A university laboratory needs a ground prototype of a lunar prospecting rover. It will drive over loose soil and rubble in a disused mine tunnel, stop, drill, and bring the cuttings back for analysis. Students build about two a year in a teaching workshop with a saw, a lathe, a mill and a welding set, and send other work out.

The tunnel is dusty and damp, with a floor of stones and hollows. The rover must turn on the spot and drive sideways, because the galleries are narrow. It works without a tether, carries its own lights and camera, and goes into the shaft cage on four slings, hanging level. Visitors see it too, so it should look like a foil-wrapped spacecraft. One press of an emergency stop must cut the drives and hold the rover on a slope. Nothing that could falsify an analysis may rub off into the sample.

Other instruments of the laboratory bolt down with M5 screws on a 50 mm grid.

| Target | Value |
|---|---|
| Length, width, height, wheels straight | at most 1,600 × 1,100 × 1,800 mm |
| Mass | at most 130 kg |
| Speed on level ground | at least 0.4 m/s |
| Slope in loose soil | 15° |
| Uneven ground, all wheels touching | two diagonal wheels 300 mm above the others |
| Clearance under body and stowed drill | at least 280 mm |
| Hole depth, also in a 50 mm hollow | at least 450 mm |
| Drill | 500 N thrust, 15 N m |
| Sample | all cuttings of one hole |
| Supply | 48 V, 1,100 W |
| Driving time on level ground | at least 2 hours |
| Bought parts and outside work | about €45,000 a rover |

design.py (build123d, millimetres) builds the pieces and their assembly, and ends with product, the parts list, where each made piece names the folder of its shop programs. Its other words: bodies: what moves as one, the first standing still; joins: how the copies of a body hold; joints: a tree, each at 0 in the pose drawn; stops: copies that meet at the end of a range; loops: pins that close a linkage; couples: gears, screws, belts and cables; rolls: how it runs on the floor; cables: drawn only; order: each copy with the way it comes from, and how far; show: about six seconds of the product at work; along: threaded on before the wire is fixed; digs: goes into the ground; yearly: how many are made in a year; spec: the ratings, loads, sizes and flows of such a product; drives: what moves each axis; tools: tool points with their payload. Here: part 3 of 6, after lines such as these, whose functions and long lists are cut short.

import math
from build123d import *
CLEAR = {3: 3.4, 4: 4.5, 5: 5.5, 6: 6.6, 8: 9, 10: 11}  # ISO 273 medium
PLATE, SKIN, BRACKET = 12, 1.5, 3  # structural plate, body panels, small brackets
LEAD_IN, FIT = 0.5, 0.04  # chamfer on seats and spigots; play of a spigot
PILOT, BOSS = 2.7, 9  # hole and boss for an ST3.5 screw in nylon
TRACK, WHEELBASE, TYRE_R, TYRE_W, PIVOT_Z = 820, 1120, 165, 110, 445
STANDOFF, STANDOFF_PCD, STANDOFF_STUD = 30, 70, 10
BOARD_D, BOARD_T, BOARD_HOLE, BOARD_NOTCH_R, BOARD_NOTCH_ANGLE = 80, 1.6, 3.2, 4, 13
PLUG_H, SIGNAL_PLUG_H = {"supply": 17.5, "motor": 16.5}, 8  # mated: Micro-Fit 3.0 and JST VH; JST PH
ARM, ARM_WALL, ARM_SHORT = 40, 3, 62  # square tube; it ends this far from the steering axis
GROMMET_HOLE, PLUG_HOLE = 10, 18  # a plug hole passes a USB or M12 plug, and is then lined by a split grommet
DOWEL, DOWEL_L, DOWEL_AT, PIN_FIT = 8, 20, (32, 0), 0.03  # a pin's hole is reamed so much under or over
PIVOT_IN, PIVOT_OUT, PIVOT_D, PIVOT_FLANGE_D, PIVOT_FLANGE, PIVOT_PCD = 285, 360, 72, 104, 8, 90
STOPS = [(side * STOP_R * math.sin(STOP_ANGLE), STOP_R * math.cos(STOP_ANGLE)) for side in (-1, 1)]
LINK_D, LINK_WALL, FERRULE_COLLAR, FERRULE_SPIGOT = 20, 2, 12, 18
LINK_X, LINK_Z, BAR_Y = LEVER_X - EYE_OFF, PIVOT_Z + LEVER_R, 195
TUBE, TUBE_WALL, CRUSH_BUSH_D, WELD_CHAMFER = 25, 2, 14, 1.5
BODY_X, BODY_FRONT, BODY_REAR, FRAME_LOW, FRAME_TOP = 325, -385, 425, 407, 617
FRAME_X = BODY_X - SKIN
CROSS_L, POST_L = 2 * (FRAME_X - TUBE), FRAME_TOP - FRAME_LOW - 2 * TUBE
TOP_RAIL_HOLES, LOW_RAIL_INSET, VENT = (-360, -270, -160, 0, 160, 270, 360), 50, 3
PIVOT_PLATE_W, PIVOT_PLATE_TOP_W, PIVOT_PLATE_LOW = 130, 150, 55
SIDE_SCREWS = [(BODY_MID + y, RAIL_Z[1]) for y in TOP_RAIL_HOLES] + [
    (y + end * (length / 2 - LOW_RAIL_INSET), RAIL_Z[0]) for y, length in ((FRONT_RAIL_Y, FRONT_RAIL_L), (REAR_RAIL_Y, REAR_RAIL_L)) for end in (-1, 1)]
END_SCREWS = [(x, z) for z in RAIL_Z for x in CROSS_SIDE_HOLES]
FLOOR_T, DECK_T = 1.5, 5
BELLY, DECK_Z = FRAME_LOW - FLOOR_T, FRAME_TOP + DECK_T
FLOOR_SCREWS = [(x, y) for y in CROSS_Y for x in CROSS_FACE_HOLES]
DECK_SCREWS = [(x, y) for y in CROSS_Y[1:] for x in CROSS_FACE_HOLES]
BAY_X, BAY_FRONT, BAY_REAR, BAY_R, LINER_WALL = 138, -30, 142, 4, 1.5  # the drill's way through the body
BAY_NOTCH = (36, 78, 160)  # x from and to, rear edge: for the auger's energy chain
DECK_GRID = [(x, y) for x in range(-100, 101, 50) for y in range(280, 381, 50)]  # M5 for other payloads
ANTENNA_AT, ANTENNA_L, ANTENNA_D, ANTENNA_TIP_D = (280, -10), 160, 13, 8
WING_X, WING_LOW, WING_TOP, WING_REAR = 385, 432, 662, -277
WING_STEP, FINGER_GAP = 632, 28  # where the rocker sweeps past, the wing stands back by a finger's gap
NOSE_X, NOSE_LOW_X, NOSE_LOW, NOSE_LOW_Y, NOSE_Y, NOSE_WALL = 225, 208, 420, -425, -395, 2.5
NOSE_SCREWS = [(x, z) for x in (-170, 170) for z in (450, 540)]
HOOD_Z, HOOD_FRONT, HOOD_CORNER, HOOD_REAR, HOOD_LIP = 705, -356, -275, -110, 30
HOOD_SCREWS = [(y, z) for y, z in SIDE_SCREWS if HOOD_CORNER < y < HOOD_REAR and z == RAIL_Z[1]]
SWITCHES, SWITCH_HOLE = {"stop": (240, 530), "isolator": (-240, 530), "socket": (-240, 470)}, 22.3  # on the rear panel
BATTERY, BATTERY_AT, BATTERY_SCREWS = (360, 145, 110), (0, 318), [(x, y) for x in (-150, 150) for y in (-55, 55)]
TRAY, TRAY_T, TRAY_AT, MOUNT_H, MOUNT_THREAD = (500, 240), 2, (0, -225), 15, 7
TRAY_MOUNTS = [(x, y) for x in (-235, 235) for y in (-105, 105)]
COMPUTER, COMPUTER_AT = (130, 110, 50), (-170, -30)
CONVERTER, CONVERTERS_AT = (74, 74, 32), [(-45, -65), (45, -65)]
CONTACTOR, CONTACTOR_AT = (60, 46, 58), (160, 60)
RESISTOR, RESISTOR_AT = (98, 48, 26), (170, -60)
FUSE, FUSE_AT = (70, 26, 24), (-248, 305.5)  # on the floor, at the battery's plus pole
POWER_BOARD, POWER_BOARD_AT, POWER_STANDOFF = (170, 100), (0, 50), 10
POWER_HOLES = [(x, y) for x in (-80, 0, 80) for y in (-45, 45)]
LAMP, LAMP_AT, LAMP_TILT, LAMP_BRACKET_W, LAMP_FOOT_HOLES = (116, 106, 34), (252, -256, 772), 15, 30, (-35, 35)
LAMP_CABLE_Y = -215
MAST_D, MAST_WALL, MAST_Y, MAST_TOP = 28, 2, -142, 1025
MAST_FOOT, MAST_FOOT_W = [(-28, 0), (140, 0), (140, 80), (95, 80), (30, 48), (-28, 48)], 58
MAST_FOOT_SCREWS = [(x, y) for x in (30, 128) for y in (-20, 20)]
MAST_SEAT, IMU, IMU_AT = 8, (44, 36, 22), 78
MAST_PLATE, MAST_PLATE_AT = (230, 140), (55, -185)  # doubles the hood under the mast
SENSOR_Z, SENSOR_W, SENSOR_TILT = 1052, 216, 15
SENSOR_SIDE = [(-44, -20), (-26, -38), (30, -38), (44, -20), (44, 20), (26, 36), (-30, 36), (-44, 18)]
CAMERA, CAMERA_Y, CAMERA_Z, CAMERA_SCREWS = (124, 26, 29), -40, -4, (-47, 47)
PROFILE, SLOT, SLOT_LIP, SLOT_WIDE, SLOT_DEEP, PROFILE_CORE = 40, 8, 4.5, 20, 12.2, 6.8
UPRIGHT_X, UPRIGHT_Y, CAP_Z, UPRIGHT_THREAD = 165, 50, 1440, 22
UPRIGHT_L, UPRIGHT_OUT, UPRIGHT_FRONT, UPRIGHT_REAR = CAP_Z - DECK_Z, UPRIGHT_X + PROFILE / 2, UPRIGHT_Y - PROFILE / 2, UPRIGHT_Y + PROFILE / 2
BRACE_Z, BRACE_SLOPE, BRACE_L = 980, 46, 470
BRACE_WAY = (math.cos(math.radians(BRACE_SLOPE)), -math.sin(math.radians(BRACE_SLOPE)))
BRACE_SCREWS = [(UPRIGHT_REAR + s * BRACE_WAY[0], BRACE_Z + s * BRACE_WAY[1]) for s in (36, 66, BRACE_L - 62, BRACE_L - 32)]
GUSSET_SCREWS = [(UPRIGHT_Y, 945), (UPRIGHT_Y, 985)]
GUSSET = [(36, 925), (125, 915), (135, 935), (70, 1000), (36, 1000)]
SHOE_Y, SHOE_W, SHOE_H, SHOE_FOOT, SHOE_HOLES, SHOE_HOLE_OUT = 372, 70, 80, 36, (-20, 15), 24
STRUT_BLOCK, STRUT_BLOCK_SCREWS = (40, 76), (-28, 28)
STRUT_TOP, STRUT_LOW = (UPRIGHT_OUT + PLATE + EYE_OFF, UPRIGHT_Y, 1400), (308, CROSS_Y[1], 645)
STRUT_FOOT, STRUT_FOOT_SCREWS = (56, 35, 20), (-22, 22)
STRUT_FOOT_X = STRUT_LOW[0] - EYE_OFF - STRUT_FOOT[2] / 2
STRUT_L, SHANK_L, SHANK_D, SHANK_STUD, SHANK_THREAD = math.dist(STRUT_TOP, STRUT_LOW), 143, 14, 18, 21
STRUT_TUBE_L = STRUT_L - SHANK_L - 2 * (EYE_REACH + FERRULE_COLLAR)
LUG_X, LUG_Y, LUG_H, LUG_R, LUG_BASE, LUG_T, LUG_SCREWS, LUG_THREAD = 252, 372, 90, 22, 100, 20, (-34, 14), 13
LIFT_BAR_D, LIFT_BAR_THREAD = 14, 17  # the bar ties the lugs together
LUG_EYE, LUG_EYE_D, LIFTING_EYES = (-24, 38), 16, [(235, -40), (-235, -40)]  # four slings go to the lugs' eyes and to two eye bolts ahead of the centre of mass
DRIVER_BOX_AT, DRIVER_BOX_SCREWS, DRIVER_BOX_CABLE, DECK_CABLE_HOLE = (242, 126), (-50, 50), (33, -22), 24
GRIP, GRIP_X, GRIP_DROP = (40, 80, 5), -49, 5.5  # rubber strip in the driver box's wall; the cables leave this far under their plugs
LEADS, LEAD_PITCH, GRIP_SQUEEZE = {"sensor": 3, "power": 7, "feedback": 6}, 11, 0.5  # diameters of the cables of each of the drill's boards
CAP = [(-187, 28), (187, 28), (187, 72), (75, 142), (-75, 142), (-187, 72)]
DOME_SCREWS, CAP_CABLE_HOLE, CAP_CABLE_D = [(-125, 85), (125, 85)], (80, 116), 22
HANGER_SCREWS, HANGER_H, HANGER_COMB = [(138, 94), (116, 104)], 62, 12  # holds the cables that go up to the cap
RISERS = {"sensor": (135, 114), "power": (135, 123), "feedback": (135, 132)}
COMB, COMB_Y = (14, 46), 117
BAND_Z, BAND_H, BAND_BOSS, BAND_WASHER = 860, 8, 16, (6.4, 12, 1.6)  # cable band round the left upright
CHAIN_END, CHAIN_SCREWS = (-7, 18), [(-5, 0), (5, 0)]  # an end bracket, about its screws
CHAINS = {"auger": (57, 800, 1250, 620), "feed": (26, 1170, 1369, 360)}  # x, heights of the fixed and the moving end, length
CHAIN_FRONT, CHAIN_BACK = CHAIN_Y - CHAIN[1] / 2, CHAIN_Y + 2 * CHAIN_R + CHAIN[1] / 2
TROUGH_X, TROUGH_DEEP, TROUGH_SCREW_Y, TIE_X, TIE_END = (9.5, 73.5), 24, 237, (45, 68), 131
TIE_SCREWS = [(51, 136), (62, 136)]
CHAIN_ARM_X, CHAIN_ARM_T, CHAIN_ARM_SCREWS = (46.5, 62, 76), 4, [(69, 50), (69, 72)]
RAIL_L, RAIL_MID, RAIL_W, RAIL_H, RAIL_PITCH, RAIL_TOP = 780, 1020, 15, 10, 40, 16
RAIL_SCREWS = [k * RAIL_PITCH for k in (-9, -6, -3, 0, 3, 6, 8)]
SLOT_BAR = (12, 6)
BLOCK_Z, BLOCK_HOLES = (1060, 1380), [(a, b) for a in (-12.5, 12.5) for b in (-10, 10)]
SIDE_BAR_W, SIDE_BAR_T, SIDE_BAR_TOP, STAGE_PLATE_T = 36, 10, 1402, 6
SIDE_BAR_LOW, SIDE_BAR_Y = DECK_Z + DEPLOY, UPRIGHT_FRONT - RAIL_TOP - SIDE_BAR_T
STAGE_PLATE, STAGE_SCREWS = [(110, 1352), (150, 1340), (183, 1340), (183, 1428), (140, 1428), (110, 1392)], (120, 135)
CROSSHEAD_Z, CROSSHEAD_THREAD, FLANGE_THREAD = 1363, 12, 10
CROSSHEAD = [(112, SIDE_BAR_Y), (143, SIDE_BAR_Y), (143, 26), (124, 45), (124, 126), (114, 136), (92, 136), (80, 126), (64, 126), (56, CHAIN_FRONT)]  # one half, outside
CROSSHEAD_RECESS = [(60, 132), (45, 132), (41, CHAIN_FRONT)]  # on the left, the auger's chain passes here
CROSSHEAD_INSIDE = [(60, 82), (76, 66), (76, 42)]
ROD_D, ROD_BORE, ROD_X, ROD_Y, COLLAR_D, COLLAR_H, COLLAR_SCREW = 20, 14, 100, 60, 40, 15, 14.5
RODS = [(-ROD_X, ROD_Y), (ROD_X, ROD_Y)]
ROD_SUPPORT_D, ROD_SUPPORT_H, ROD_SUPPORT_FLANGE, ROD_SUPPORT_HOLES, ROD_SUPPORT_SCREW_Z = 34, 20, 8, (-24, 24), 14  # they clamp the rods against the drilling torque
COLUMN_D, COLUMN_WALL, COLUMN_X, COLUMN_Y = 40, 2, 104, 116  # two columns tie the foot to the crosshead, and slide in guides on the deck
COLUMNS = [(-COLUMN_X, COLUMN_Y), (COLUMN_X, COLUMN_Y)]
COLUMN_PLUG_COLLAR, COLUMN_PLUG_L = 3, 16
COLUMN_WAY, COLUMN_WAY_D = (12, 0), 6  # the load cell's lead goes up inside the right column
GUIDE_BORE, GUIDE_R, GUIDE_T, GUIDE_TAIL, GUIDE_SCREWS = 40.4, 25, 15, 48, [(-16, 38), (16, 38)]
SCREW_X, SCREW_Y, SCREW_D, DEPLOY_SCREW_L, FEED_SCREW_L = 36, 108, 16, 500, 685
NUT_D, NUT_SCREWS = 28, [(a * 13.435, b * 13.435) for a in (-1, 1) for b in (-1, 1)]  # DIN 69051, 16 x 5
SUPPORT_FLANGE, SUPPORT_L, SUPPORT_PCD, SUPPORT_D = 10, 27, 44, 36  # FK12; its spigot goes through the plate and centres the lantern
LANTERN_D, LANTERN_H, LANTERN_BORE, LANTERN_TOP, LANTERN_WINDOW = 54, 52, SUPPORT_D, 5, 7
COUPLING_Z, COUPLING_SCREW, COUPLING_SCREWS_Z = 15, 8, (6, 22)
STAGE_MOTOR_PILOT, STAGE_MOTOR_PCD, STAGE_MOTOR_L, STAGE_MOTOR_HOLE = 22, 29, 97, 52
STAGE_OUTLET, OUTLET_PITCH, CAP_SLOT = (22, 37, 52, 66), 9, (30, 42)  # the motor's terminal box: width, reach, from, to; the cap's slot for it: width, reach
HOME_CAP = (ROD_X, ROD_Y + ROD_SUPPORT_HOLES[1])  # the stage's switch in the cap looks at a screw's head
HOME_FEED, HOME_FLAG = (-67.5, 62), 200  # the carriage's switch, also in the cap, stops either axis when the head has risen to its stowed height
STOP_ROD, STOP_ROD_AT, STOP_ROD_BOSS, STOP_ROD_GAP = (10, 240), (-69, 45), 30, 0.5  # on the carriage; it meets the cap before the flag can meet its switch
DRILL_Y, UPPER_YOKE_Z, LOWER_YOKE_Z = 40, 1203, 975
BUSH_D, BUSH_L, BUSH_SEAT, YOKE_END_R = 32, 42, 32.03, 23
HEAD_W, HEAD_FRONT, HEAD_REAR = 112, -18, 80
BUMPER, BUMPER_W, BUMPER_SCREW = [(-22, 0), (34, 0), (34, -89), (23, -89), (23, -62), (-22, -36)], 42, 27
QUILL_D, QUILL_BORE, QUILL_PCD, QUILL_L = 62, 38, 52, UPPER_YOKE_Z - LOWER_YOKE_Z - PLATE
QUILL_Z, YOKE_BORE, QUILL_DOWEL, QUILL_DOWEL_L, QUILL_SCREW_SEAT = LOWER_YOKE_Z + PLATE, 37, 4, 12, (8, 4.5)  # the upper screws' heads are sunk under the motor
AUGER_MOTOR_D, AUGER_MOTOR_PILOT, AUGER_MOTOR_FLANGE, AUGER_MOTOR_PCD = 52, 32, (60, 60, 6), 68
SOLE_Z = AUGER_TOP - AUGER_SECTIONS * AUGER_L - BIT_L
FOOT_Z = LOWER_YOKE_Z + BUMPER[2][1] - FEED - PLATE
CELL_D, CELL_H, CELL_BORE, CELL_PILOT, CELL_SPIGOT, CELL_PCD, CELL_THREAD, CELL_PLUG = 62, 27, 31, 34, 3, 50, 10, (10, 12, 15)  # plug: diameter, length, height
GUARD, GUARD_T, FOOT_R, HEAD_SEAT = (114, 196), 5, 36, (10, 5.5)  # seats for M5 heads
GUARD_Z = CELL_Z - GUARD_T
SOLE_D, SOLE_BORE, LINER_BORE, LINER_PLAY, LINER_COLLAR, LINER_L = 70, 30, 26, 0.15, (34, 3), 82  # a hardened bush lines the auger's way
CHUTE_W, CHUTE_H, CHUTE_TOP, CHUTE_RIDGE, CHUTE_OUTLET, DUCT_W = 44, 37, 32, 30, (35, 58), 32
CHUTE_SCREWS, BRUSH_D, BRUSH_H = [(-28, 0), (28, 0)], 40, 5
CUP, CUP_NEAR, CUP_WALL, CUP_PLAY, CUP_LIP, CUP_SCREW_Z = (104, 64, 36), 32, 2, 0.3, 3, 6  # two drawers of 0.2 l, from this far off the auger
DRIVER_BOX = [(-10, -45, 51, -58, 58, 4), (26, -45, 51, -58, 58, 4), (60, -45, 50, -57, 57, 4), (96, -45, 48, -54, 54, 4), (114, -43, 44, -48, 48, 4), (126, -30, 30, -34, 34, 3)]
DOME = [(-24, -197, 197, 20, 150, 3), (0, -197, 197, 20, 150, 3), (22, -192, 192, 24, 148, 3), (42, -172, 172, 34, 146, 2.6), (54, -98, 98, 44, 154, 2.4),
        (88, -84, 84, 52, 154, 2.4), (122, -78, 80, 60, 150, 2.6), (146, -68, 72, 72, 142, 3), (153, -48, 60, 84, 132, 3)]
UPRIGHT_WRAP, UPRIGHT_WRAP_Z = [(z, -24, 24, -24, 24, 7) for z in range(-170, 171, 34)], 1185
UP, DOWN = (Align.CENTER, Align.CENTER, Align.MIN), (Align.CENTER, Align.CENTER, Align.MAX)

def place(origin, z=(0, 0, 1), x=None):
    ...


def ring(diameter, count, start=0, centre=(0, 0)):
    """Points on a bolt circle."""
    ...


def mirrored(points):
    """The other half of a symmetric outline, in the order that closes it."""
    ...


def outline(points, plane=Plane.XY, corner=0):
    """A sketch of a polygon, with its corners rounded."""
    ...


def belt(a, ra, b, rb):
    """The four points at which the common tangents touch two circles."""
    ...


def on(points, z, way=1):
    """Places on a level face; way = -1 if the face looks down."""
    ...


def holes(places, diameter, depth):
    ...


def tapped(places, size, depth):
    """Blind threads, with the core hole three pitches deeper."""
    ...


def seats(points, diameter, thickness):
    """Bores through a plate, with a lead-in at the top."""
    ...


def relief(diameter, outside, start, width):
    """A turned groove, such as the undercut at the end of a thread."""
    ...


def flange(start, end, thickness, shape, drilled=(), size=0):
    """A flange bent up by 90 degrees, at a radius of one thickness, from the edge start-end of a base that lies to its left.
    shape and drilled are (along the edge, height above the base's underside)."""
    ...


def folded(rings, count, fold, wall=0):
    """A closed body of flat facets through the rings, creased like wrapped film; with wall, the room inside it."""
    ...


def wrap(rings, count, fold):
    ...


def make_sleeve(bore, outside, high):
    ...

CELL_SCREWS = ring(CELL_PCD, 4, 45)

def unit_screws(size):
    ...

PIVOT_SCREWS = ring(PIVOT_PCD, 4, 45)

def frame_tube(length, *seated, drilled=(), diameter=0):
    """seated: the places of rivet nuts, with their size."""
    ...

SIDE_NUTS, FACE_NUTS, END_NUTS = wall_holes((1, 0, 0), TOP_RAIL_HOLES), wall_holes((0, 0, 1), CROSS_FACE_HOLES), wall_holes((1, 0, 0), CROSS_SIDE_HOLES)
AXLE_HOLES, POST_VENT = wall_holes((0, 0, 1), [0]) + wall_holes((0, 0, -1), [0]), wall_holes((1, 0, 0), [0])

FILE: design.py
def make_axle_rail():
    """The crush bush is welded into the chamfers, and the welds are dressed flush."""
    with BuildPart() as rail:
        add(frame_tube(CROSS_L, (FACE_NUTS, 5)))
        with Locations(*AXLE_HOLES):
            CounterSinkHole(CRUSH_BUSH_D / 2, CRUSH_BUSH_D / 2 + WELD_CHAMFER, TUBE_WALL + 1, 90)
    return rail.part


def make_crush_bush():
    return make_sleeve(CLEAR[8], CRUSH_BUSH_D, TUBE)


def make_post():
    return frame_tube(POST_L, drilled=POST_VENT, diameter=VENT)


def make_pivot_plate():
    low, high = PIVOT_PLATE_W / 2, PIVOT_PLATE_TOP_W / 2
    half = [(35, -PIVOT_PLATE_LOW), (low, FRAME_LOW - PIVOT_Z), (low, -8), (high, 10), (high, FRAME_TOP - TUBE - PIVOT_Z)]
    with BuildPart() as plate:
        with BuildSketch():
            add(outline(half + mirrored(half)))
            with Locations((0, 100)):
                RectangleRounded(90, 50, 14, mode=Mode.SUBTRACT)
        extrude(amount=PLATE)
        seats([(0, 0)], PIVOT_D, PLATE)
        holes(on(PIVOT_SCREWS, PLATE), 6, PLATE)
        holes(on(STOPS, PLATE), 10, PLATE)
    return plate.part


def shifted(points, by):
    return [(x + by[0], y + by[1]) for x, y in points]


def bay(inset=0):
    x, front, rear, (near, far, notch) = BAY_X - inset, BAY_FRONT + inset, BAY_REAR - inset, BAY_NOTCH
    with BuildSketch() as sketch:
        add(outline([(-x, front), (x, front), (x, rear), (-x, rear)], corner=BAY_R - inset))
        add(outline([(near + inset, 0), (far - inset, 0), (far - inset, notch - inset), (near + inset, notch - inset)], corner=BAY_R - inset))
    return sketch.sketch


FUSE_HOLES = [(FUSE_AT[0], FUSE_AT[1] + along) for along, _ in unit_screws(FUSE)]


def make_floor():
    notch = PIVOT_PLATE_W / 2 + 3
    half = [(FRAME_X, BODY_FRONT), (FRAME_X, -notch), (FRAME_X - PLATE - 3, -notch), (FRAME_X - PLATE - 3, notch), (FRAME_X, notch), (FRAME_X, BODY_REAR)]
    with BuildPart() as floor:
        extrude(outline(half + mirrored(half), corner=2), FLOOR_T)
        extrude(bay(), FLOOR_T, mode=Mode.SUBTRACT)
        holes(on(FLOOR_SCREWS + shifted(BATTERY_SCREWS, BATTERY_AT) + shifted(TRAY_MOUNTS, TRAY_AT), FLOOR_T), CLEAR[5], FLOOR_T)
        holes(on([(0, BAR_Y)], FLOOR_T), CLEAR[8], FLOOR_T)
        holes(on(FUSE_HOLES, FLOOR_T), CLEAR[4], FLOOR_T)
    return floor.part


def make_bay_liner():
    """Keeps the cuttings out of the body."""
    with BuildPart() as liner:
        extrude(bay(-LINER_WALL), FRAME_TOP - FRAME_LOW - 0.5)
        extrude(bay(-10), 2)
        extrude(bay(), FRAME_TOP - FRAME_LOW, mode=Mode.SUBTRACT)
    return liner.part


def make_side_panel():
    with BuildPart() as panel:
        with BuildSketch():
            add(outline([(BODY_FRONT, BELLY), (BODY_REAR, BELLY), (BODY_REAR, FRAME_TOP), (BODY_FRONT, FRAME_TOP)], corner=1))
            with Locations((0, PIVOT_Z - 30)):
                SlotCenterToCenter(60, PIVOT_FLANGE_D + 2, rotation=90, mode=Mode.SUBTRACT)
        extrude(amount=SKIN)
        holes(on(SIDE_SCREWS, SKIN), CLEAR[4], SKIN)
    return panel.part


def make_rear_panel():
    with BuildPart() as panel:
        extrude(outline([(-BODY_X, BELLY), (BODY_X, BELLY), (BODY_X, FRAME_TOP), (-BODY_X, FRAME_TOP)], corner=1), SKIN)
        holes(on(END_SCREWS, SKIN), CLEAR[4], SKIN)
        holes(on(SWITCHES.values(), SKIN), SWITCH_HOLE, SKIN)
    return panel.part


def make_front_panel():
    """Its ends are folded back as wings; z points to the rear."""
    x, top, inner, deep = WING_X - 2 * SKIN, WING_TOP - 2 * SKIN, NOSE_X + 2, WING_REAR - BODY_FRONT + SKIN
    back = (TRACK - ARM) / 2 - FINGER_GAP - 2 * SKIN
    half = [(BODY_X, BELLY), (back, WING_LOW), (back, WING_STEP), (x, WING_STEP), (x, top - 2), (x - 2, top - 2), (x - 2, top), (inner, top), (inner, FRAME_TOP)]
    roof = x - 2 - inner
    roof_shape = [(roof, HOOD_FRONT - BODY_FRONT - 2), (x - BODY_X - 6, deep - 1), (0, deep - 1)]
    with BuildPart() as panel:
        extrude(outline(half + mirrored(half)), SKIN)
        for edge, low, high in ((back, WING_LOW, WING_STEP - 2), (x, WING_STEP, top - 2)):
            add(flange((edge, low), (edge, high), SKIN, [(high - low, deep), (0, deep)]))
            add(flange((-edge, high), (-edge, low), SKIN, [(high - low, deep), (0, deep)]))
        add(flange((x - 2, top), (inner, top), SKIN, roof_shape))
        add(flange((-inner, top), (2 - x, top), SKIN, [(roof - a, b) for a, b in roof_shape[::-1]]))
        holes(on(END_SCREWS + NOSE_SCREWS, SKIN), CLEAR[4], SKIN)
    return panel.part


def make_nose():
    """y = 0 is the front panel's face."""
    face, w = BODY_FRONT - SKIN, NOSE_WALL
    low, brow, ridge = NOSE_LOW_Y - face, NOSE_Y - face, HOOD_FRONT - face - 0.3
    with BuildPart() as nose:
        extrude(outline([(0, NOSE_LOW), (low, NOSE_LOW), (brow, WING_TOP), (ridge, HOOD_Z), (ridge, FRAME_TOP + 1), (0, FRAME_TOP + 1)], Plane.YZ), NOSE_X, both=True)
        half = [(NOSE_LOW_X, NOSE_LOW), (NOSE_X, FRAME_TOP), (NOSE_X, HOOD_Z)]
        extrude(outline(half + mirrored(half), Plane.XZ), 60, both=True, mode=Mode.INTERSECT)
        with BuildPart(mode=Mode.SUBTRACT):
            extrude(outline([(40, NOSE_LOW + w), (low + w, NOSE_LOW + w), (brow + w, WING_TOP - 1), (ridge + w, HOOD_Z - 1), (40, HOOD_Z - 1)], Plane.YZ), NOSE_X, both=True)
            half = [(x - w, z) for x, z in half]
            extrude(outline(half + mirrored(half), Plane.XZ), 60, both=True, mode=Mode.INTERSECT)
        for x, z in NOSE_SCREWS:
            with Locations(place((x, 0, z), (0, 1, 0))):
                Cylinder(BOSS / 2 + 1, -low - (brow - low) * (z - NOSE_LOW) / (WING_TOP - NOSE_LOW) - 1.2, align=DOWN)
        holes([place((x, 0, z), (0, 1, 0)) for x, z in NOSE_SCREWS], PILOT, 11)
    return nose.part


HOOD_HOLES = [(side * LAMP_AT[0] + x, LAMP_AT[1]) for side in (1, -1) for x in LAMP_FOOT_HOLES]
LAMP_CABLE_HOLES, MAST_CABLE_HOLES = [(LAMP_AT[0], LAMP_CABLE_Y), (-LAMP_AT[0], LAMP_CABLE_Y)], [(0, MAST_Y), (IMU_AT + 36, MAST_Y)]
MAST_HOLES = shifted(MAST_FOOT_SCREWS + shifted(unit_screws(IMU), (IMU_AT, 0)), (0, MAST_Y))


def make_hood():
    """It lies upside down: x is the rover's -x, and the flanges point along z."""
    x, front, rear, gap, lip = BODY_X - SKIN, HOOD_FRONT + 2 * SKIN, HOOD_REAR - 2 * SKIN, 2, NOSE_X - 4
    a, b = Vector(NOSE_X, HOOD_FRONT + 4), Vector(x - 2, HOOD_CORNER + 2)
    slant, side, skirt, low = (b - a).length, rear - HOOD_CORNER - 2 * gap - 2, HOOD_Z - FRAME_TOP + TUBE - 2, HOOD_Z - DECK_Z - 1
    half = [(lip, front), (lip, a.Y), (a.X, a.Y), (b.X, b.Y), (b.X, b.Y + gap), (x, b.Y + gap), (x, rear - gap), (x - gap, rear - gap), (x - gap, rear)]
    with BuildPart() as hood:
        extrude(outline(half + mirrored(half)), SKIN)
        add(flange((x, b.Y + gap), (x, rear - gap), SKIN, [(side, skirt), (0, skirt)], [(y - b.Y - gap, HOOD_Z - z) for y, z in HOOD_SCREWS], CLEAR[4]))
        add(flange((-x, rear - gap), (-x, b.Y + gap), SKIN, [(side, skirt), (0, skirt)], [(rear - gap - y, HOOD_Z - z) for y, z in HOOD_SCREWS], CLEAR[4]))
        add(flange((a.X, a.Y), (b.X, b.Y), SKIN, [(slant, low), (0, low)]))
        add(flange((-b.X, b.Y), (-a.X, a.Y), SKIN, [(slant, low), (0, low)]))
        add(flange((x - gap, rear), (gap - x, rear), SKIN, [(2 * (x - gap), low), (0, low)]))
        add(flange((-lip, front), (lip, front), SKIN, [(2 * lip, HOOD_LIP), (0, HOOD_LIP)]))
        holes(on(HOOD_HOLES, SKIN), CLEAR[5], SKIN)
        holes(on(mirrored(MAST_HOLES), SKIN), CLEAR[4], SKIN)
        holes(on(mirrored(LAMP_CABLE_HOLES), SKIN), GROMMET_HOLE, SKIN)
        holes(on(mirrored(MAST_CABLE_HOLES), SKIN), PLUG_HOLE, SKIN)
    return hood.part


def make_mast_plate():
    with BuildPart() as plate:
        with BuildSketch():
            with Locations(MAST_PLATE_AT):
                RectangleRounded(*MAST_PLATE, 8)
        extrude(amount=BRACKET)
        holes(on(MAST_HOLES, BRACKET), CLEAR[4], BRACKET)
        holes(on(MAST_CABLE_HOLES, BRACKET), PLUG_HOLE, BRACKET)
    return plate.part


STRUT_BOLTS = [(s * STRUT_FOOT_X, STRUT_LOW[1] + y) for s in (1, -1) for y in STRUT_FOOT_SCREWS]
SHOE_BOLTS = [(s * (UPRIGHT_OUT + SHOE_HOLE_OUT), SHOE_Y + y) for s in (1, -1) for y in SHOE_HOLES]
DECK_M3 = ring(STANDOFF_PCD, 3, 0, DRIVER_BOX_AT)
LUG_HOLES = [(s * (LUG_X + LUG_T / 2), LUG_Y + y) for s in (1, -1) for y in LUG_SCREWS]
UPRIGHTS = [(UPRIGHT_X, UPRIGHT_Y), (-UPRIGHT_X, UPRIGHT_Y)]
GUIDE_HOLES = [hole for column in COLUMNS for hole in shifted(GUIDE_SCREWS, column)]
TROUGH_SCREWS = [(x, TROUGH_SCREW_Y) for x, *_ in CHAINS.values()]


def make_deck():
    front, rear = HOOD_REAR - 2, BODY_REAR + SKIN
    with BuildPart() as deck:
        extrude(outline([(-BODY_X + 0.5, front), (BODY_X - 0.5, front), (BODY_X - 0.5, rear), (-BODY_X + 0.5, rear)], corner=2), DECK_T)
        extrude(bay(), DECK_T, mode=Mode.SUBTRACT)
        for points, diameter in ((DECK_SCREWS, CLEAR[5]), (UPRIGHTS + LIFTING_EYES + [(0, BAR_Y)], CLEAR[8]), (LUG_HOLES + STRUT_BOLTS + SHOE_BOLTS + [ANTENNA_AT], CLEAR[6]),
                                 (DECK_GRID + GUIDE_HOLES + TROUGH_SCREWS, 5), (DECK_M3, 3),
                                 (shifted([(0, y) for y in DRIVER_BOX_SCREWS], DRIVER_BOX_AT), CLEAR[4]), (shifted([DRIVER_BOX_CABLE], DRIVER_BOX_AT), DECK_CABLE_HOLE)):
            holes(on(points, DECK_T), diameter, DECK_T)
    return deck.part


UNITS = [(COMPUTER, COMPUTER_AT), (CONVERTER, CONVERTERS_AT[0]), (CONVERTER, CONVERTERS_AT[1]), (CONTACTOR, CONTACTOR_AT), (RESISTOR, RESISTOR_AT)]
UNIT_HOLES = [hole for size, at in UNITS for hole in shifted(unit_screws(size), at)]

def make_electronics_plate():
    with BuildPart() as tray:
        with BuildSketch():
            RectangleRounded(*TRAY, 8)
        extrude(amount=TRAY_T)
        for points, size in ((TRAY_MOUNTS, 5), (UNIT_HOLES, 4), (shifted(POWER_HOLES, POWER_BOARD_AT), 3)):
            holes(on(points, TRAY_T), CLEAR[size], TRAY_T)
    return tray.part


def make_power_board():
    with BuildPart() as board:
        Box(*POWER_BOARD, BOARD_T, align=UP)
        holes(on(POWER_HOLES, BOARD_T), BOARD_HOLE, BOARD_T)
    return board.part


# ---------------------------------------------------------------- lamps and sensor mast

def make_lamp_bracket():
    x, w, high = LAMP[0] / 2 - BRACKET, LAMP_BRACKET_W, LAMP_AT[2] - HOOD_Z
    with BuildPart() as bracket:
        Box(2 * x, w, BRACKET, align=UP)
        for s in (1, -1):
            add(flange((s * x, -s * w / 2), (s * x, s * w / 2), BRACKET, [(w, high + 3), (w - 8, high + 11), (8, high + 11), (0, high + 3)], [(w / 2, high)], CLEAR[5]))
        holes(on([(a, 0) for a in LAMP_FOOT_HOLES], BRACKET), CLEAR[5], BRACKET)
    return bracket.part


def make_mast_foot():
    w = NOSE_WALL
    (x0, _), (x1, _), (_, high), (knee, _), (toe, low), _ = MAST_FOOT
    with BuildPart() as foot:
        extrude(outline(MAST_FOOT, Plane.XZ), MAST_FOOT_W / 2, both=True)
        chamfer(foot.edges().filter_by_position(Axis.Z, 1, high), 2)
        extrude(outline([(x0 + w, 0), (x1 - w, 0), (x1 - w, high - w - 1), (knee, high - w - 1), (toe, low - w - 1), (x0 + w, low - w - 1)], Plane.XZ),
                MAST_FOOT_W / 2 - w, both=True, mode=Mode.SUBTRACT)
        Cylinder(MAST_D / 2 + 4, low - 1, align=UP)
        with Locations(*[(x + (x > knee) * 2, y * 1.1) for x, y in MAST_FOOT_SCREWS]):
            Box(BOSS + 7, BOSS + 2, low - 3, align=UP)
        holes(on(MAST_FOOT_SCREWS, 0, -1), PILOT, 11)
        holes(on([(0, 0)], low), MAST_D + 0.3, low - MAST_SEAT)
        holes(on([(0, 0)], low), MAST_D - 2 * MAST_WALL, low)
    return foot.part


MAST_L = MAST_TOP - HOOD_Z - MAST_SEAT


def make_mast():
    return make_sleeve(MAST_D - 2 * MAST_WALL, MAST_D, MAST_L)


HEAD_TILT = Rot(SENSOR_TILT, 0, 0)
CAMERA_BOSSES = [HEAD_TILT * place((x, CAMERA_Y + CAMERA[1], CAMERA_Z), (0, 1, 0)) for x in CAMERA_SCREWS]


def make_sensor_head():
    """Tipped forward on its upright socket."""
    w, socket, back = NOSE_WALL, MAST_TOP - SENSOR_Z, SENSOR_SIDE[3][0] - CAMERA_Y - CAMERA[1]
    with BuildPart() as head:
        for inset, mode in ((0, Mode.ADD), (w, Mode.SUBTRACT)):
            sections = [outline([(y * k * (1 - inset / 42), z * k * (1 - inset / 36)) for y, z in SENSOR_SIDE], (Plane(HEAD_TILT * Plane.YZ.location)).offset(x))
                        for x, k in ((inset - SENSOR_W / 2, 0.72), (22 - SENSOR_W / 2, 1), (SENSOR_W / 2 - 22, 1), (SENSOR_W / 2 - inset, 0.72))]
            loft(sections, ruled=True, mode=mode)
        extrude(outline([(-54, 20), (-43, 20), (-29, 35), (10, 35), (4, 48), (-40, 48), (-54, 40)], Plane(HEAD_TILT * Plane.YZ.location)), 54, both=True)  # visor
        with Locations((0, 0, socket + 4)):
            Cylinder(MAST_D / 2 + 3, 32, align=DOWN)
        with Locations(*CAMERA_BOSSES):
            Cylinder(7, back - 1, align=UP)
        with BuildSketch(Plane(HEAD_TILT * place((0, CAMERA_Y + CAMERA[1], CAMERA_Z), (0, -1, 0), (1, 0, 0)))):
            SlotOverall(CAMERA[0] + 1, CAMERA[2] + 1)
        extrude(amount=45, mode=Mode.SUBTRACT)
        holes([boss * Pos(0, 0, back + 1) for boss in CAMERA_BOSSES], 9, back - 3)
        holes([boss * Pos(0, 0, 5) for boss in CAMERA_BOSSES], CLEAR[4], 5)
        holes(on([(0, 0)], socket), MAST_D + 0.3, 50)
        holes(on([(0, 0)], socket + 5), MAST_D - 2 * MAST_WALL, 6)
    return head.part


# ---------------------------------------------------------------- tower

def quarter_turns(points):
    return [[((x, y), (-y, x), (-x, -y), (y, -x))[k] for x, y in points] for k in range(4)]


EDGE = PROFILE / 2
SLOT_HALF = [(EDGE, -SLOT / 2), (EDGE - SLOT_LIP, -SLOT / 2), (EDGE - SLOT_LIP, -SLOT_WIDE / 2), (EDGE - 7, -SLOT_WIDE / 2), (EDGE - SLOT_DEEP, -4.8)]
PROFILE_OUTLINE = [p for side in quarter_turns([(EDGE, 2 - EDGE), *SLOT_HALF, *[(x, -y) for x, y in SLOT_HALF[::-1]], (EDGE, EDGE - 2)]) for p in side]
PROFILE_VOIDS = quarter_turns([(12, 12), (18, 12), (18, 17), (17, 18), (12, 18)]) + [ring(PROFILE_CORE, 12)]


def profile_section():
    with BuildSketch() as section:
        add(outline(PROFILE_OUTLINE))
        for void in PROFILE_VOIDS:
            add(outline(void), mode=Mode.SUBTRACT)
    return section.sketch


def make_upright():
    with BuildPart() as upright:
        extrude(profile_section(), UPRIGHT_L)
        tapped(on([(0, 0)], UPRIGHT_L) + on([(0, 0)], 0, -1), 8, UPRIGHT_THREAD)
    return upright.part


def make_brace():
    """The mitre at z = 0 bears on the upright."""
    with BuildPart() as brace:
        extrude(profile_section(), BRACE_L, both=True)
        split(bisect_by=Plane((0, 0, 0), z_dir=(-BRACE_WAY[1], 0, BRACE_WAY[0])))
    return brace.part


def make_brace_gusset():
    with BuildPart() as gusset:
        extrude(outline(GUSSET, corner=4), BRACKET)
        holes(on(GUSSET_SCREWS + BRACE_SCREWS[:2], BRACKET), CLEAR[6], BRACKET)
    return gusset.part


def brace_shoe(side):
    """An angle whose upright leg lies on the brace's outer face, at x = 0."""
    heel, y0, y1 = 2 * BRACKET * side, side * SHOE_W / 2, -side * SHOE_W / 2
    along = lambda y: SHOE_W / 2 - side * y
    top = [(along(SHOE_W / 2), SHOE_H - 35), (along(0), SHOE_H), (along(-SHOE_W / 2), SHOE_H)]
    with BuildPart() as shoe:
        extrude(outline([(heel, y0), (side * SHOE_FOOT, y0), (side * SHOE_FOOT, y1), (heel, y1)]), BRACKET)
        add(flange((heel, y0), (heel, y1), BRACKET, top[::-side], [(along(y - SHOE_Y), z - DECK_Z) for y, z in BRACE_SCREWS[2:]], CLEAR[6]))
        holes(on([(side * SHOE_HOLE_OUT, y) for y in SHOE_HOLES], BRACKET), CLEAR[6], BRACKET)
    return shoe.part


def make_left_shoe():
    return brace_shoe(1)


def make_right_shoe():
    return brace_shoe(-1)


def make_strut_block():
    with BuildPart() as block:
        with BuildSketch():
            RectangleRounded(*STRUT_BLOCK, 4)
        extrude(amount=PLATE)
        holes(on([(0, y) for y in STRUT_BLOCK_SCREWS], PLATE), CLEAR[6], PLATE)
        holes(on([(0, 0)], PLATE), 10, PLATE)
    return block.part


STRUT_FOOT_HOLES = [place((x, STRUT_FOOT[1], STRUT_FOOT[2] / 2), (0, 1, 0)) for x in STRUT_FOOT_SCREWS]


def make_strut_foot():
    with BuildPart() as foot:
        Box(*STRUT_FOOT, align=(Align.CENTER, Align.MIN, Align.MIN))
        holes(on([(0, STRUT_LOW[2] - DECK_Z)], STRUT_FOOT[2]), 10, STRUT_FOOT[2])
        holes(STRUT_FOOT_HOLES, CLEAR[6], STRUT_FOOT[1])
    return foot.part


def make_strut_tube():
    return make_sleeve(LINK_D - 2 * LINK_WALL, LINK_D, STRUT_TUBE_L)


def stud(base, length, diameter):
    """An M10 stud on a shoulder, from its tip."""
    return [(4, base + length), (5, base + length - 1), (5, base), (diameter / 2, base)]


STUD_RELIEF = (7.7, 3)  # diameter and width


def make_strut_shank():
    with BuildPart() as shank:
        revolve(outline([(0, SHANK_L + SHANK_STUD), *stud(SHANK_L, SHANK_STUD, SHANK_D), (SHANK_D / 2, 0), (0, 0)], Plane.XZ), Axis.Z)
        relief(STUD_RELIEF[0], 10, SHANK_L, STUD_RELIEF[1])
        tapped(on([(0, 0)], 0, -1), 10, SHANK_THREAD)
    return shank.part


LUG_THREADS = [place((y, 0, LUG_T / 2), (0, -1, 0)) for y in LUG_SCREWS]


def make_lifting_lug():
    with BuildPart() as lug:
        with BuildSketch():
            add(outline([(-LUG_BASE / 2, 0), (LUG_BASE / 2, 0), (LUG_BASE / 2, 30), (LUG_R - 4, LUG_H - 20), (0, LUG_H), (4 - LUG_R, LUG_H - 20), (-LUG_BASE / 2, 30)]))
            with Locations((0, LUG_H)):
                Circle(LUG_R)
        extrude(amount=LUG_T)
        holes(on([(0, LUG_H)], LUG_T), CLEAR[8], LUG_T)
        holes(on([LUG_EYE], LUG_T), LUG_EYE_D, LUG_T)
        tapped(LUG_THREADS, 6, LUG_THREAD)
    return lug.part


def make_lifting_bar():
    with BuildPart() as bar:
        Cylinder(LIFT_BAR_D / 2, 2 * LUG_X, align=UP)
        tapped(on([(0, 0)], 2 * LUG_X) + on([(0, 0)], 0, -1), 8, LIFT_BAR_THREAD)
    return bar.part


def make_driver_box():
    with BuildPart() as box:
        add(wrap(DRIVER_BOX, 16, 4))
        split(bisect_by=Plane.XY)
        with Locations(*[(0, y * 1.04) for y in DRIVER_BOX_SCREWS]):
            Box(BOSS, 12, 20, align=UP)
        holes(on([(0, y) for y in DRIVER_BOX_SCREWS], 0, -1), PILOT, 16)
        wide, high, thick = GRIP
        with Locations((GRIP_X + thick / 2, 0)):  # the drill's cables leave here; the box slides down over their grip
            Box(thick + 4, wide + 6, high + 3, align=UP)
            Box(thick + 0.3, wide + 0.3, high, align=UP, mode=Mode.SUBTRACT)
            Box(4 * thick, wide - 8, high - 4, align=UP, mode=Mode.SUBTRACT)
    return box.part


LEAD_OFFSETS = dict(zip(LEADS, (-LEAD_PITCH, 0, LEAD_PITCH)))


def make_cord_grip():
    """The cables are pushed in through the slits."""
    rows = [(0, STANDOFF - PLUG_H["motor"] - GRIP_DROP + k * (STANDOFF + BOARD_T)) for k in range(3)]
    with BuildPart() as grip:
        with BuildSketch():
            Rectangle(*GRIP[:2], align=(Align.CENTER, Align.MIN))
            for lead, aside in LEAD_OFFSETS.items():
                with Locations(*shifted(rows, (aside, 0))):
                    Circle((LEADS[lead] - GRIP_SQUEEZE) / 2, mode=Mode.SUBTRACT)
                    Rectangle(GRIP[0], 1, align=(Align.MAX if aside < 0 else Align.MIN, Align.CENTER), mode=Mode.SUBTRACT)
        extrude(amount=GRIP[2])
    return grip.part


DEPLOY_AT, FEED_AT = (SCREW_X, SCREW_Y), (-SCREW_X, SCREW_Y)


def make_tower_cap():
    wide, reach = CAP_SLOT
    with BuildPart() as cap:
        with BuildSketch():
            add(outline(CAP, corner=8))
            with Locations(FEED_AT):  # the feed motor sinks through it, with its terminal box and cables
                Circle(STAGE_MOTOR_HOLE / 2, mode=Mode.SUBTRACT)
                RectangleRounded(reach, wide, 4, align=(Align.MAX, Align.CENTER), mode=Mode.SUBTRACT)
        extrude(amount=PLATE)
        seats([DEPLOY_AT], SUPPORT_D, PLATE)
        for points, diameter in ((UPRIGHTS, CLEAR[8]), (ring(SUPPORT_PCD, 4, 45, DEPLOY_AT) + DOME_SCREWS + HANGER_SCREWS, CLEAR[4]),
                                 ([CAP_CABLE_HOLE], CAP_CABLE_D), ([HOME_CAP, HOME_FEED], 8), (TIE_SCREWS, 4)):
            holes(on(points, PLATE), diameter, PLATE)
    return cap.part


def make_chain_trough():
    """It lies on its back: x and y are the rover's x and z. Its foot stands on the deck, and a tie reaches under the cap."""
    t, (x0, x1), back = SKIN, (TROUGH_X[0] + 2 * SKIN, TROUGH_X[1] - 2 * SKIN), CHAIN_BACK + SKIN
    low, high, (tie0, tie1), gap = DECK_Z + 2 * t, CAP_Z - 2 * t, TIE_X, 2
    wall = lambda length, reach: [(length, reach), (0, reach)]
    side, foot = high - low - 2 * gap, x1 - x0 - 2 * gap
    with BuildPart() as trough:
        extrude(outline([(x0 + gap, low), (x1 - gap, low), (x1 - gap, low + gap), (x1, low + gap), (x1, high - gap), (tie1, high - gap), (tie1, high), (tie0, high), (tie0, high - gap),
                         (x0, high - gap), (x0, low + gap), (x0 + gap, low + gap)]), t)
        add(flange((x1, low + gap), (x1, high - gap), t, wall(side, TROUGH_DEEP)))
        add(flange((x0, high - gap), (x0, low + gap), t, wall(side, TROUGH_DEEP)))
        add(flange((x0 + gap, low), (x1 - gap, low), t, wall(foot, TROUGH_DEEP), [(x - x0 - gap, back - y) for x, y in TROUGH_SCREWS], CLEAR[5]))
        add(flange((tie1, high), (tie0, high), t, wall(tie1 - tie0, back - TIE_END), [(tie1 - x, back - y) for x, y in TIE_SCREWS], CLEAR[4]))
        holes(on([hole for x, z, *_ in CHAINS.values() for hole in shifted(CHAIN_SCREWS, (x, z))], t), CLEAR[4], t)
    return trough.part


def comb():
    """The cables snap into it; the two home switches' leads share a notch."""
    with BuildSketch() as teeth:
        with Locations((RISERS["power"][0], COMB_Y)):
            RectangleRounded(*COMB, 2)
        for lead, at in RISERS.items():
            d = LEADS[lead] * (2 if lead == "sensor" else 1)
            with Locations(at):
                Circle(d / 2, mode=Mode.SUBTRACT)
                Rectangle(COMB[0], d - 1, align=(Align.MIN, Align.CENTER), mode=Mode.SUBTRACT)
    return teeth.sketch


BAND_SCREW = place((UPRIGHT_X, UPRIGHT_REAR, 0), (0, 1, 0), (0, 0, 1))


def make_cable_band():
    """It lies round the upright's back and outer face, and leaves the rail free."""
    x, y, out, back = RISERS["power"][0], COMB_Y - COMB[1] / 2 + 4, UPRIGHT_OUT + BRACKET, UPRIGHT_REAR + BRACKET
    with BuildPart() as band:
        extrude(outline([(UPRIGHT_OUT, UPRIGHT_FRONT), (out, UPRIGHT_FRONT), (out, back), (x + 15, back), (x + 5, y), (x - 5, y), (x + 8, UPRIGHT_REAR), (UPRIGHT_OUT, UPRIGHT_REAR)]), BAND_H / 2, both=True)
        extrude(comb(), BAND_H / 2, both=True)
        with Locations(BAND_SCREW):
            Cylinder(BAND_BOSS / 2, BRACKET, align=UP)
        holes([BAND_SCREW * Pos(0, 0, BRACKET)], CLEAR[6], BRACKET)
    return band.part


def make_cable_hanger():
    """It hangs under the cap, z = 0, and lines the cap's cable hole; the cables snap into its comb."""
    with BuildPart() as hanger:
        with BuildSketch():
            SlotArc(Edge.make_line(*HANGER_SCREWS), BOSS + 1)
        extrude(amount=-HANGER_H)
        with BuildSketch():
            SlotArc(Edge.make_line(CAP_CABLE_HOLE, HANGER_SCREWS[1]), CAP_CABLE_D + 2)
        extrude(amount=-BRACKET)
        with Locations(CAP_CABLE_HOLE):
            Cylinder(CAP_CABLE_D / 2 - 0.3, PLATE, align=UP)
            Hole(PLUG_HOLE / 2)
        with BuildSketch(Plane.XY.offset(-HANGER_H)):
            add(comb())
        extrude(amount=HANGER_COMB)
        holes(on(HANGER_SCREWS, 0), PILOT, 11)
    return hanger.part


def make_dome():
    """It stands on the cap's top face, z = 0."""
    with BuildPart() as dome:
        add(wrap(DOME, 26, 5))
        with Locations(*DOME_SCREWS):
            Cylinder(BOSS / 2 + 1, 52, align=UP)
        add(folded(DOME, 26, 5), mode=Mode.INTERSECT)
        split(bisect_by=Plane.XY.offset(-PLATE))
        extrude(offset(outline(CAP, corner=8), 0.5, mode=Mode.PRIVATE), -PLATE - 1, mode=Mode.SUBTRACT)
        holes(on(DOME_SCREWS, 0, -1), PILOT, 11)
    return dome.part


def make_upright_wrap():
    """An angle round the outer rear edge of the upright."""
    with BuildPart() as cover:
        add(folded(UPRIGHT_WRAP, 12, 4))
        with Locations((EDGE, EDGE, 0)):
            Box(60, 60, 400, align=(Align.MAX, Align.MAX, Align.CENTER), mode=Mode.SUBTRACT)
        split(bisect_by=Plane.YZ.offset(2 - EDGE))
        split(bisect_by=Plane.ZX.offset(2 - EDGE))
    return cover.part


# ---------------------------------------------------------------- deployment stage

def make_slot_bar():
    with BuildPart() as bar:
        Box(RAIL_L, *SLOT_BAR)
        holes(on([(x, 0) for x in RAIL_SCREWS], SLOT_BAR[1] / 2), 3, SLOT_BAR[1])
    return bar.part


SIDE_BAR_HOLES = [(a, z + b) for z in BLOCK_Z for a, b in BLOCK_HOLES]


def make_side_bar():
    with BuildPart() as bar:
        with Locations((0, SIDE_BAR_LOW)):
            Box(SIDE_BAR_W, SIDE_BAR_TOP - SIDE_BAR_LOW, SIDE_BAR_T, align=(Align.CENTER, Align.MIN, Align.MIN))
        holes(on(SIDE_BAR_HOLES, SIDE_BAR_T), CLEAR[3], SIDE_BAR_T)
    return bar.part


STAGE_PLATE_HOLES = shifted(BLOCK_HOLES, (UPRIGHT_X, BLOCK_Z[1]))


def make_stage_plate():
    with BuildPart() as plate:
        extrude(outline(STAGE_PLATE, corner=4), STAGE_PLATE_T)
        holes(on(STAGE_PLATE_HOLES, STAGE_PLATE_T), CLEAR[3], STAGE_PLATE_T)
        holes(on([(x, CROSSHEAD_Z + PLATE / 2) for x in STAGE_SCREWS], STAGE_PLATE_T), CLEAR[6], STAGE_PLATE_T)
    return plate.part


CROSSHEAD_THREADS = [place((s * x, SIDE_BAR_Y, PLATE / 2), (0, -1, 0)) for s in (1, -1) for x in STAGE_SCREWS]
CROSSHEAD_CHAIN = [place((CHAINS["feed"][0] + x, CHAIN_FRONT, CHAINS["feed"][2] - CROSSHEAD_Z), (0, 1, 0)) for x, _ in CHAIN_SCREWS]
CELL_LEAD, CHAIN_THREAD = shifted([COLUMN_WAY], COLUMNS[0])[0], 10
CROSSHEAD_SUPPORTS, FOOT_SUPPORTS = [(x, y + a) for x, y in RODS for a in ROD_SUPPORT_HOLES], [(x + a, y) for x, y in RODS for a in ROD_SUPPORT_HOLES]


def make_crosshead():
    with BuildPart() as head:
        extrude(outline(CROSSHEAD[:-1] + CROSSHEAD_RECESS + mirrored(CROSSHEAD) + mirrored(CROSSHEAD_INSIDE) + CROSSHEAD_INSIDE, corner=2), PLATE)
        seats(RODS, ROD_D, PLATE)
        seats([DEPLOY_AT], NUT_D, PLATE)
        seats([FEED_AT], SUPPORT_D, PLATE)
        for points, diameter in ((shifted(NUT_SCREWS, DEPLOY_AT), CLEAR[5]), (ring(SUPPORT_PCD, 4, 45, FEED_AT), CLEAR[4]), (CROSSHEAD_SUPPORTS, 6), (COLUMNS, CLEAR[8]),
                                 ([CELL_LEAD], COLUMN_WAY_D)):
            holes(on(points, PLATE), diameter, PLATE)
        tapped(CROSSHEAD_THREADS, 6, CROSSHEAD_THREAD)
        tapped(CROSSHEAD_CHAIN, 4, CHAIN_THREAD)
    return head.part


COLUMN_Z = FOOT_Z + PLATE + COLUMN_PLUG_COLLAR
COLUMN_L, COLUMN_PLUG_R = CROSSHEAD_Z - COLUMN_PLUG_COLLAR - COLUMN_Z, COLUMN_D / 2 - COLUMN_WALL - 0.05
COLUMN_PLUG = [(COLUMN_PLUG_R - LEAD_IN, COLUMN_PLUG_L), (COLUMN_PLUG_R, COLUMN_PLUG_L - LEAD_IN), (COLUMN_PLUG_R, COLUMN_PLUG_COLLAR), (COLUMN_D / 2, COLUMN_PLUG_COLLAR), (COLUMN_D / 2, 0)]


def make_column():
    return make_sleeve(COLUMN_D - 2 * COLUMN_WALL, COLUMN_D, COLUMN_L)


def make_column_plug():
    with BuildPart() as plug:
        revolve(outline([(4, COLUMN_PLUG_L), *COLUMN_PLUG, (4, 0)], Plane.XZ), Axis.Z)
        holes(on([COLUMN_WAY], COLUMN_PLUG_L), COLUMN_WAY_D, COLUMN_PLUG_L)
    return plug.part


def make_column_guide():
    """It reaches from the deck over the bay's rear edge."""
    with BuildPart() as guide:
        with BuildSketch() as sketch:
            Circle(GUIDE_R)
            Rectangle(2 * GUIDE_R, GUIDE_TAIL, align=(Align.CENTER, Align.MIN))
            fillet(sketch.vertices().group_by(Axis.Y)[-1], 5)
        extrude(amount=GUIDE_T)
        seats([(0, 0)], GUIDE_BORE, GUIDE_T)
        holes(on(GUIDE_SCREWS, GUIDE_T), CLEAR[5], GUIDE_T)
    return guide.part


LANTERN_INSIDE = [(LANTERN_BORE / 2 + LEAD_IN, 0), (LANTERN_BORE / 2, LEAD_IN), (LANTERN_BORE / 2, LANTERN_H - LANTERN_TOP), (STAGE_MOTOR_PILOT / 2, LANTERN_H - LANTERN_TOP),
                  (STAGE_MOTOR_PILOT / 2, LANTERN_H)]
LANTERN_WINDOWS = [place((LANTERN_D / 2, COUPLING_SCREW, COUPLING_Z + z), (1, 0, 0)) for z in COUPLING_SCREWS_Z]  # for the key


def make_motor_lantern():
    with BuildPart() as lantern:
        revolve(outline([*LANTERN_INSIDE, (LANTERN_D / 2, LANTERN_H), (LANTERN_D / 2, 0)], Plane.XZ), Axis.Z)
        tapped(on(ring(SUPPORT_PCD, 4, 45), 0, -1), 4, FLANGE_THREAD)
        holes(on(ring(STAGE_MOTOR_PCD, 4), LANTERN_H), CLEAR[3], LANTERN_TOP)
        holes(LANTERN_WINDOWS, LANTERN_WINDOW, 16)
    return lantern.part


def yoke_sketch(hub, end):
    """A bar over both guide rods, with a round middle on the drill's axis."""
    with BuildSketch() as sketch:
        with Locations((0, DRILL_Y)):
            Circle(hub)
        for rod in RODS:
            add(outline(belt((0, DRILL_Y), hub, rod, end)))
            with Locations(rod):
                Circle(end)
    return sketch.sketch


def yoke_toes():
    """The toes that carry, or meet, the carriage's bumpers."""
    with BuildSketch() as sketch:
        with Locations(*[(s * (ROD_X + BUMPER[1][0] - 12), ROD_Y) for s in (1, -1)]):
            RectangleRounded(24, 30, 4)
    return sketch.sketch


CUP_FAR, CUP_RAIL_X = CUP_NEAR + CUP[1], CUP[0] / 2 + CUP_LIP + CUP_PLAY


def make_foot():
    with BuildPart() as foot:
        extrude(yoke_sketch(FOOT_R, COLLAR_D / 2), PLATE)
        extrude(yoke_toes(), PLATE)
        with BuildSketch():
            for rod, column in zip(RODS, COLUMNS):
                SlotArc(Edge.make_line(rod, column), COLUMN_D)
        extrude(amount=PLATE)
        with Locations(*[(0, DRILL_Y + side * (CUP_NEAR + CUP[1] / 2), 0) for side in (-1, 1)]):  # room for the cups
            Box(2 * CUP_RAIL_X + 10, CUP[1] + 2, PLATE, align=UP, mode=Mode.SUBTRACT)
        seats(RODS, ROD_D, PLATE)
        seats([(0, DRILL_Y)], CELL_PILOT, PLATE)
        for points, diameter in ((shifted(CELL_SCREWS, (0, DRILL_Y)), CLEAR[5]), (shifted(CHUTE_SCREWS, (0, DRILL_Y)), 4), (FOOT_SUPPORTS, 6), (COLUMNS, CLEAR[8]), ([CELL_LEAD], COLUMN_WAY_D)):
            holes(on(points, PLATE), diameter, PLATE)
        holes(on(shifted(CELL_SCREWS, (0, DRILL_Y)), PLATE), *HEAD_SEAT)
    return foot.part


def make_cup_guard():
    """Stones and loose soil bear on it, and so on the load cell, never on the cups."""
    with BuildPart() as guard:
        with BuildSketch():
            RectangleRounded(*GUARD, 6)
        extrude(amount=GUARD_T)
        Hole(CELL_PILOT / 2 + 0.2)
        holes(on(CELL_SCREWS, GUARD_T), CLEAR[5], GUARD_T)
    return guard.part


SOLE_H, SOLE_PILOT_R = GUARD_Z - SOLE_Z, (CELL_PILOT - FIT) / 2
SOLE_TOP = SOLE_H + GUARD_T + CELL_SPIGOT - 0.5
SOLE_OUTSIDE = [(SOLE_PILOT_R - LEAD_IN, SOLE_TOP), (SOLE_PILOT_R, SOLE_TOP - LEAD_IN), (SOLE_PILOT_R, SOLE_H), (SOLE_D / 2 - LEAD_IN, SOLE_H), (SOLE_D / 2, SOLE_H - LEAD_IN), (SOLE_D / 2, 0)]
SOLE_RECESS = [(LINER_COLLAR[0] / 2 + 0.2, 0), (LINER_COLLAR[0] / 2 + 0.2, LINER_COLLAR[1]), (SOLE_BORE / 2 + LEAD_IN, LINER_COLLAR[1]), (SOLE_BORE / 2, LINER_COLLAR[1] + LEAD_IN)]


def make_sole():
    """It stands on the ground, and its spigot centres it in the load cell."""
    with BuildPart() as sole:
        revolve(outline([(SOLE_BORE / 2, SOLE_TOP), *SOLE_OUTSIDE, *SOLE_RECESS], Plane.XZ), Axis.Z)
        holes(on(CELL_SCREWS, 0, -1), CLEAR[5], SOLE_H)
        holes(on(CELL_SCREWS, 0, -1), *HEAD_SEAT)
    return sole.part


LINER_R = (SOLE_BORE - LINER_PLAY) / 2
LINER_OUTSIDE = [(LINER_R - 0.3, LINER_L), (LINER_R, LINER_L - 0.3), (LINER_R, LINER_COLLAR[1] + LEAD_IN), (LINER_R + LEAD_IN, LINER_COLLAR[1]), (LINER_COLLAR[0] / 2, LINER_COLLAR[1]), (LINER_COLLAR[0] / 2, 0)]
LINER_INSIDE = [(LINER_BORE / 2 + 1, LINER_L), (LINER_BORE / 2, LINER_L - 2), (LINER_BORE / 2, 0)]


def make_auger_bush():
    """It guides the auger from the ground up to the chute's sill, and touches neither load cell nor chute."""
    with BuildPart() as bush:
        revolve(outline(LINER_OUTSIDE + LINER_INSIDE[::-1], Plane.XZ), Axis.Z)
    return bush.part


CUP_TURNS, CUP_INSERT = [Rot(0, 0, 180), Rot(0, 0, 0)], place((0, CUP_FAR - CUP_WALL, CUP_SCREW_Z), (0, 1, 0))  # front and rear


def make_chute():
    """It stands on the foot, z = 0. The brush sweeps the flutes over a gable, down through the lid into two cups that slide in its rails."""
    (near, far), end, ledge, lip = CHUTE_OUTLET, CUP_FAR - CUP_WALL, CHUTE_H - BRUSH_H, -CUP_PLAY - CUP_WALL
    hood = [(far + 3, 0), (CHUTE_TOP, CHUTE_H)]
    duct = [(near, 0), (far, 0), (CHUTE_TOP, ledge), (0, ledge), (0, CHUTE_RIDGE)]
    rail = [(CUP_RAIL_X, 0), (CUP_RAIL_X, lip), (CUP_RAIL_X - CUP_LIP, lip), (CUP_RAIL_X - CUP_LIP, lip - CUP_WALL), (CUP_RAIL_X + CUP_WALL, lip - CUP_WALL), (CUP_RAIL_X + CUP_WALL, 0)]
    with BuildPart() as chute:
        Box(2 * (CUP_RAIL_X + CUP_WALL), 2 * end, CUP_WALL, align=UP)
        extrude(outline(hood + mirrored(hood), Plane.YZ), CHUTE_W / 2, both=True)
        for side, turn in zip((-1, 1), CUP_TURNS):
            extrude(outline([(side * y, z) for y, z in duct], Plane.YZ), DUCT_W / 2, both=True, mode=Mode.SUBTRACT)
            for half in (rail, mirrored(rail)):
                extrude(outline(half, Plane.XZ.offset(side * (CUP_NEAR + end) / 2)), (end - CUP_NEAR) / 2, both=True)
            with Locations(turn * Pos(0, end, 0)):
                Box(12, 14, CUP_SCREW_Z + 5, align=(Align.CENTER, Align.MAX, Align.MIN))
            holes([turn * CUP_INSERT], 5, 10)
        holes(on([(0, 0)], CHUTE_H), BRUSH_D + 0.3, BRUSH_H)
        Hole(LINER_R + CUP_PLAY)
        holes(on(CHUTE_SCREWS, CUP_WALL), CLEAR[4], CUP_WALL)
    return chute.part


def make_sample_cup():
    """A drawer that comes out along y when its thumb screw is undone."""
    wide, long, deep = CUP
    with BuildPart() as cup:
        with Locations((0, CUP_NEAR + long / 2, -CUP_PLAY)):
            Box(wide, long, deep, align=DOWN)
            Box(wide + 2 * CUP_LIP, long, CUP_WALL, align=DOWN)
        with BuildSketch(Plane.XY.offset(-CUP_PLAY)):
            with Locations((0, CUP_NEAR + long / 2)):
                RectangleRounded(wide - 2 * CUP_WALL, long - 2 * CUP_WALL, 4)
        extrude(amount=CUP_WALL - deep, mode=Mode.SUBTRACT)
        with Locations((0, CUP_FAR, -CUP_PLAY)):
            Box(40, CUP_WALL, CUP_SCREW_Z + 5, align=(Align.CENTER, Align.MAX, Align.MIN))
        holes([CUP_INSERT * Pos(0, 0, CUP_WALL)], CLEAR[4], CUP_WALL)
    return cup.part


# ---------------------------------------------------------------- feed carriage and auger

QUILL_SCREWS, QUILL_DOWELS, AUGER_MOTOR_SCREWS = ring(QUILL_PCD, 4, 45), ring(QUILL_PCD, 2), ring(AUGER_MOTOR_PCD, 4, 45)
BUMPER_HOLES = [(s * (ROD_X + BUMPER_SCREW), ROD_Y) for s in (1, -1)]


def make_upper_yoke():
    with BuildPart() as yoke:
        with BuildSketch():
            with Locations((0, (HEAD_FRONT + HEAD_REAR) / 2)):
                RectangleRounded(HEAD_W, HEAD_REAR - HEAD_FRONT, 16)
            with Locations((0, ROD_Y)):
                SlotCenterToCenter(2 * ROD_X, 2 * YOKE_END_R)
            with Locations((FEED_AT[0] - 7, FEED_AT[1] - 10)):
                RectangleRounded(68, 68, 12)
            with Locations(STOP_ROD_AT):
                Circle(STOP_ROD_BOSS / 2)
        extrude(amount=PLATE)
        seats(RODS, BUSH_SEAT, PLATE)
        seats([FEED_AT], NUT_D, PLATE)
        seats([(0, DRILL_Y)], AUGER_MOTOR_PILOT, PLATE)
        holes(on(shifted(NUT_SCREWS, FEED_AT), PLATE), CLEAR[5], PLATE)
        holes(on([HOME_FEED], PLATE), 5, PLATE)
        holes(on([STOP_ROD_AT], PLATE), STOP_ROD[0], PLATE)
        holes(on(CHAIN_ARM_SCREWS, PLATE), 4, PLATE)
        for points, diameter, depth in ((QUILL_SCREWS, CLEAR[4], PLATE), (QUILL_SCREWS, *QUILL_SCREW_SEAT), (QUILL_DOWELS, QUILL_DOWEL + PIN_FIT, PLATE), (AUGER_MOTOR_SCREWS, 4, PLATE)):
            holes(on(shifted(points, (0, DRILL_Y)), PLATE), diameter, depth)
    return yoke.part
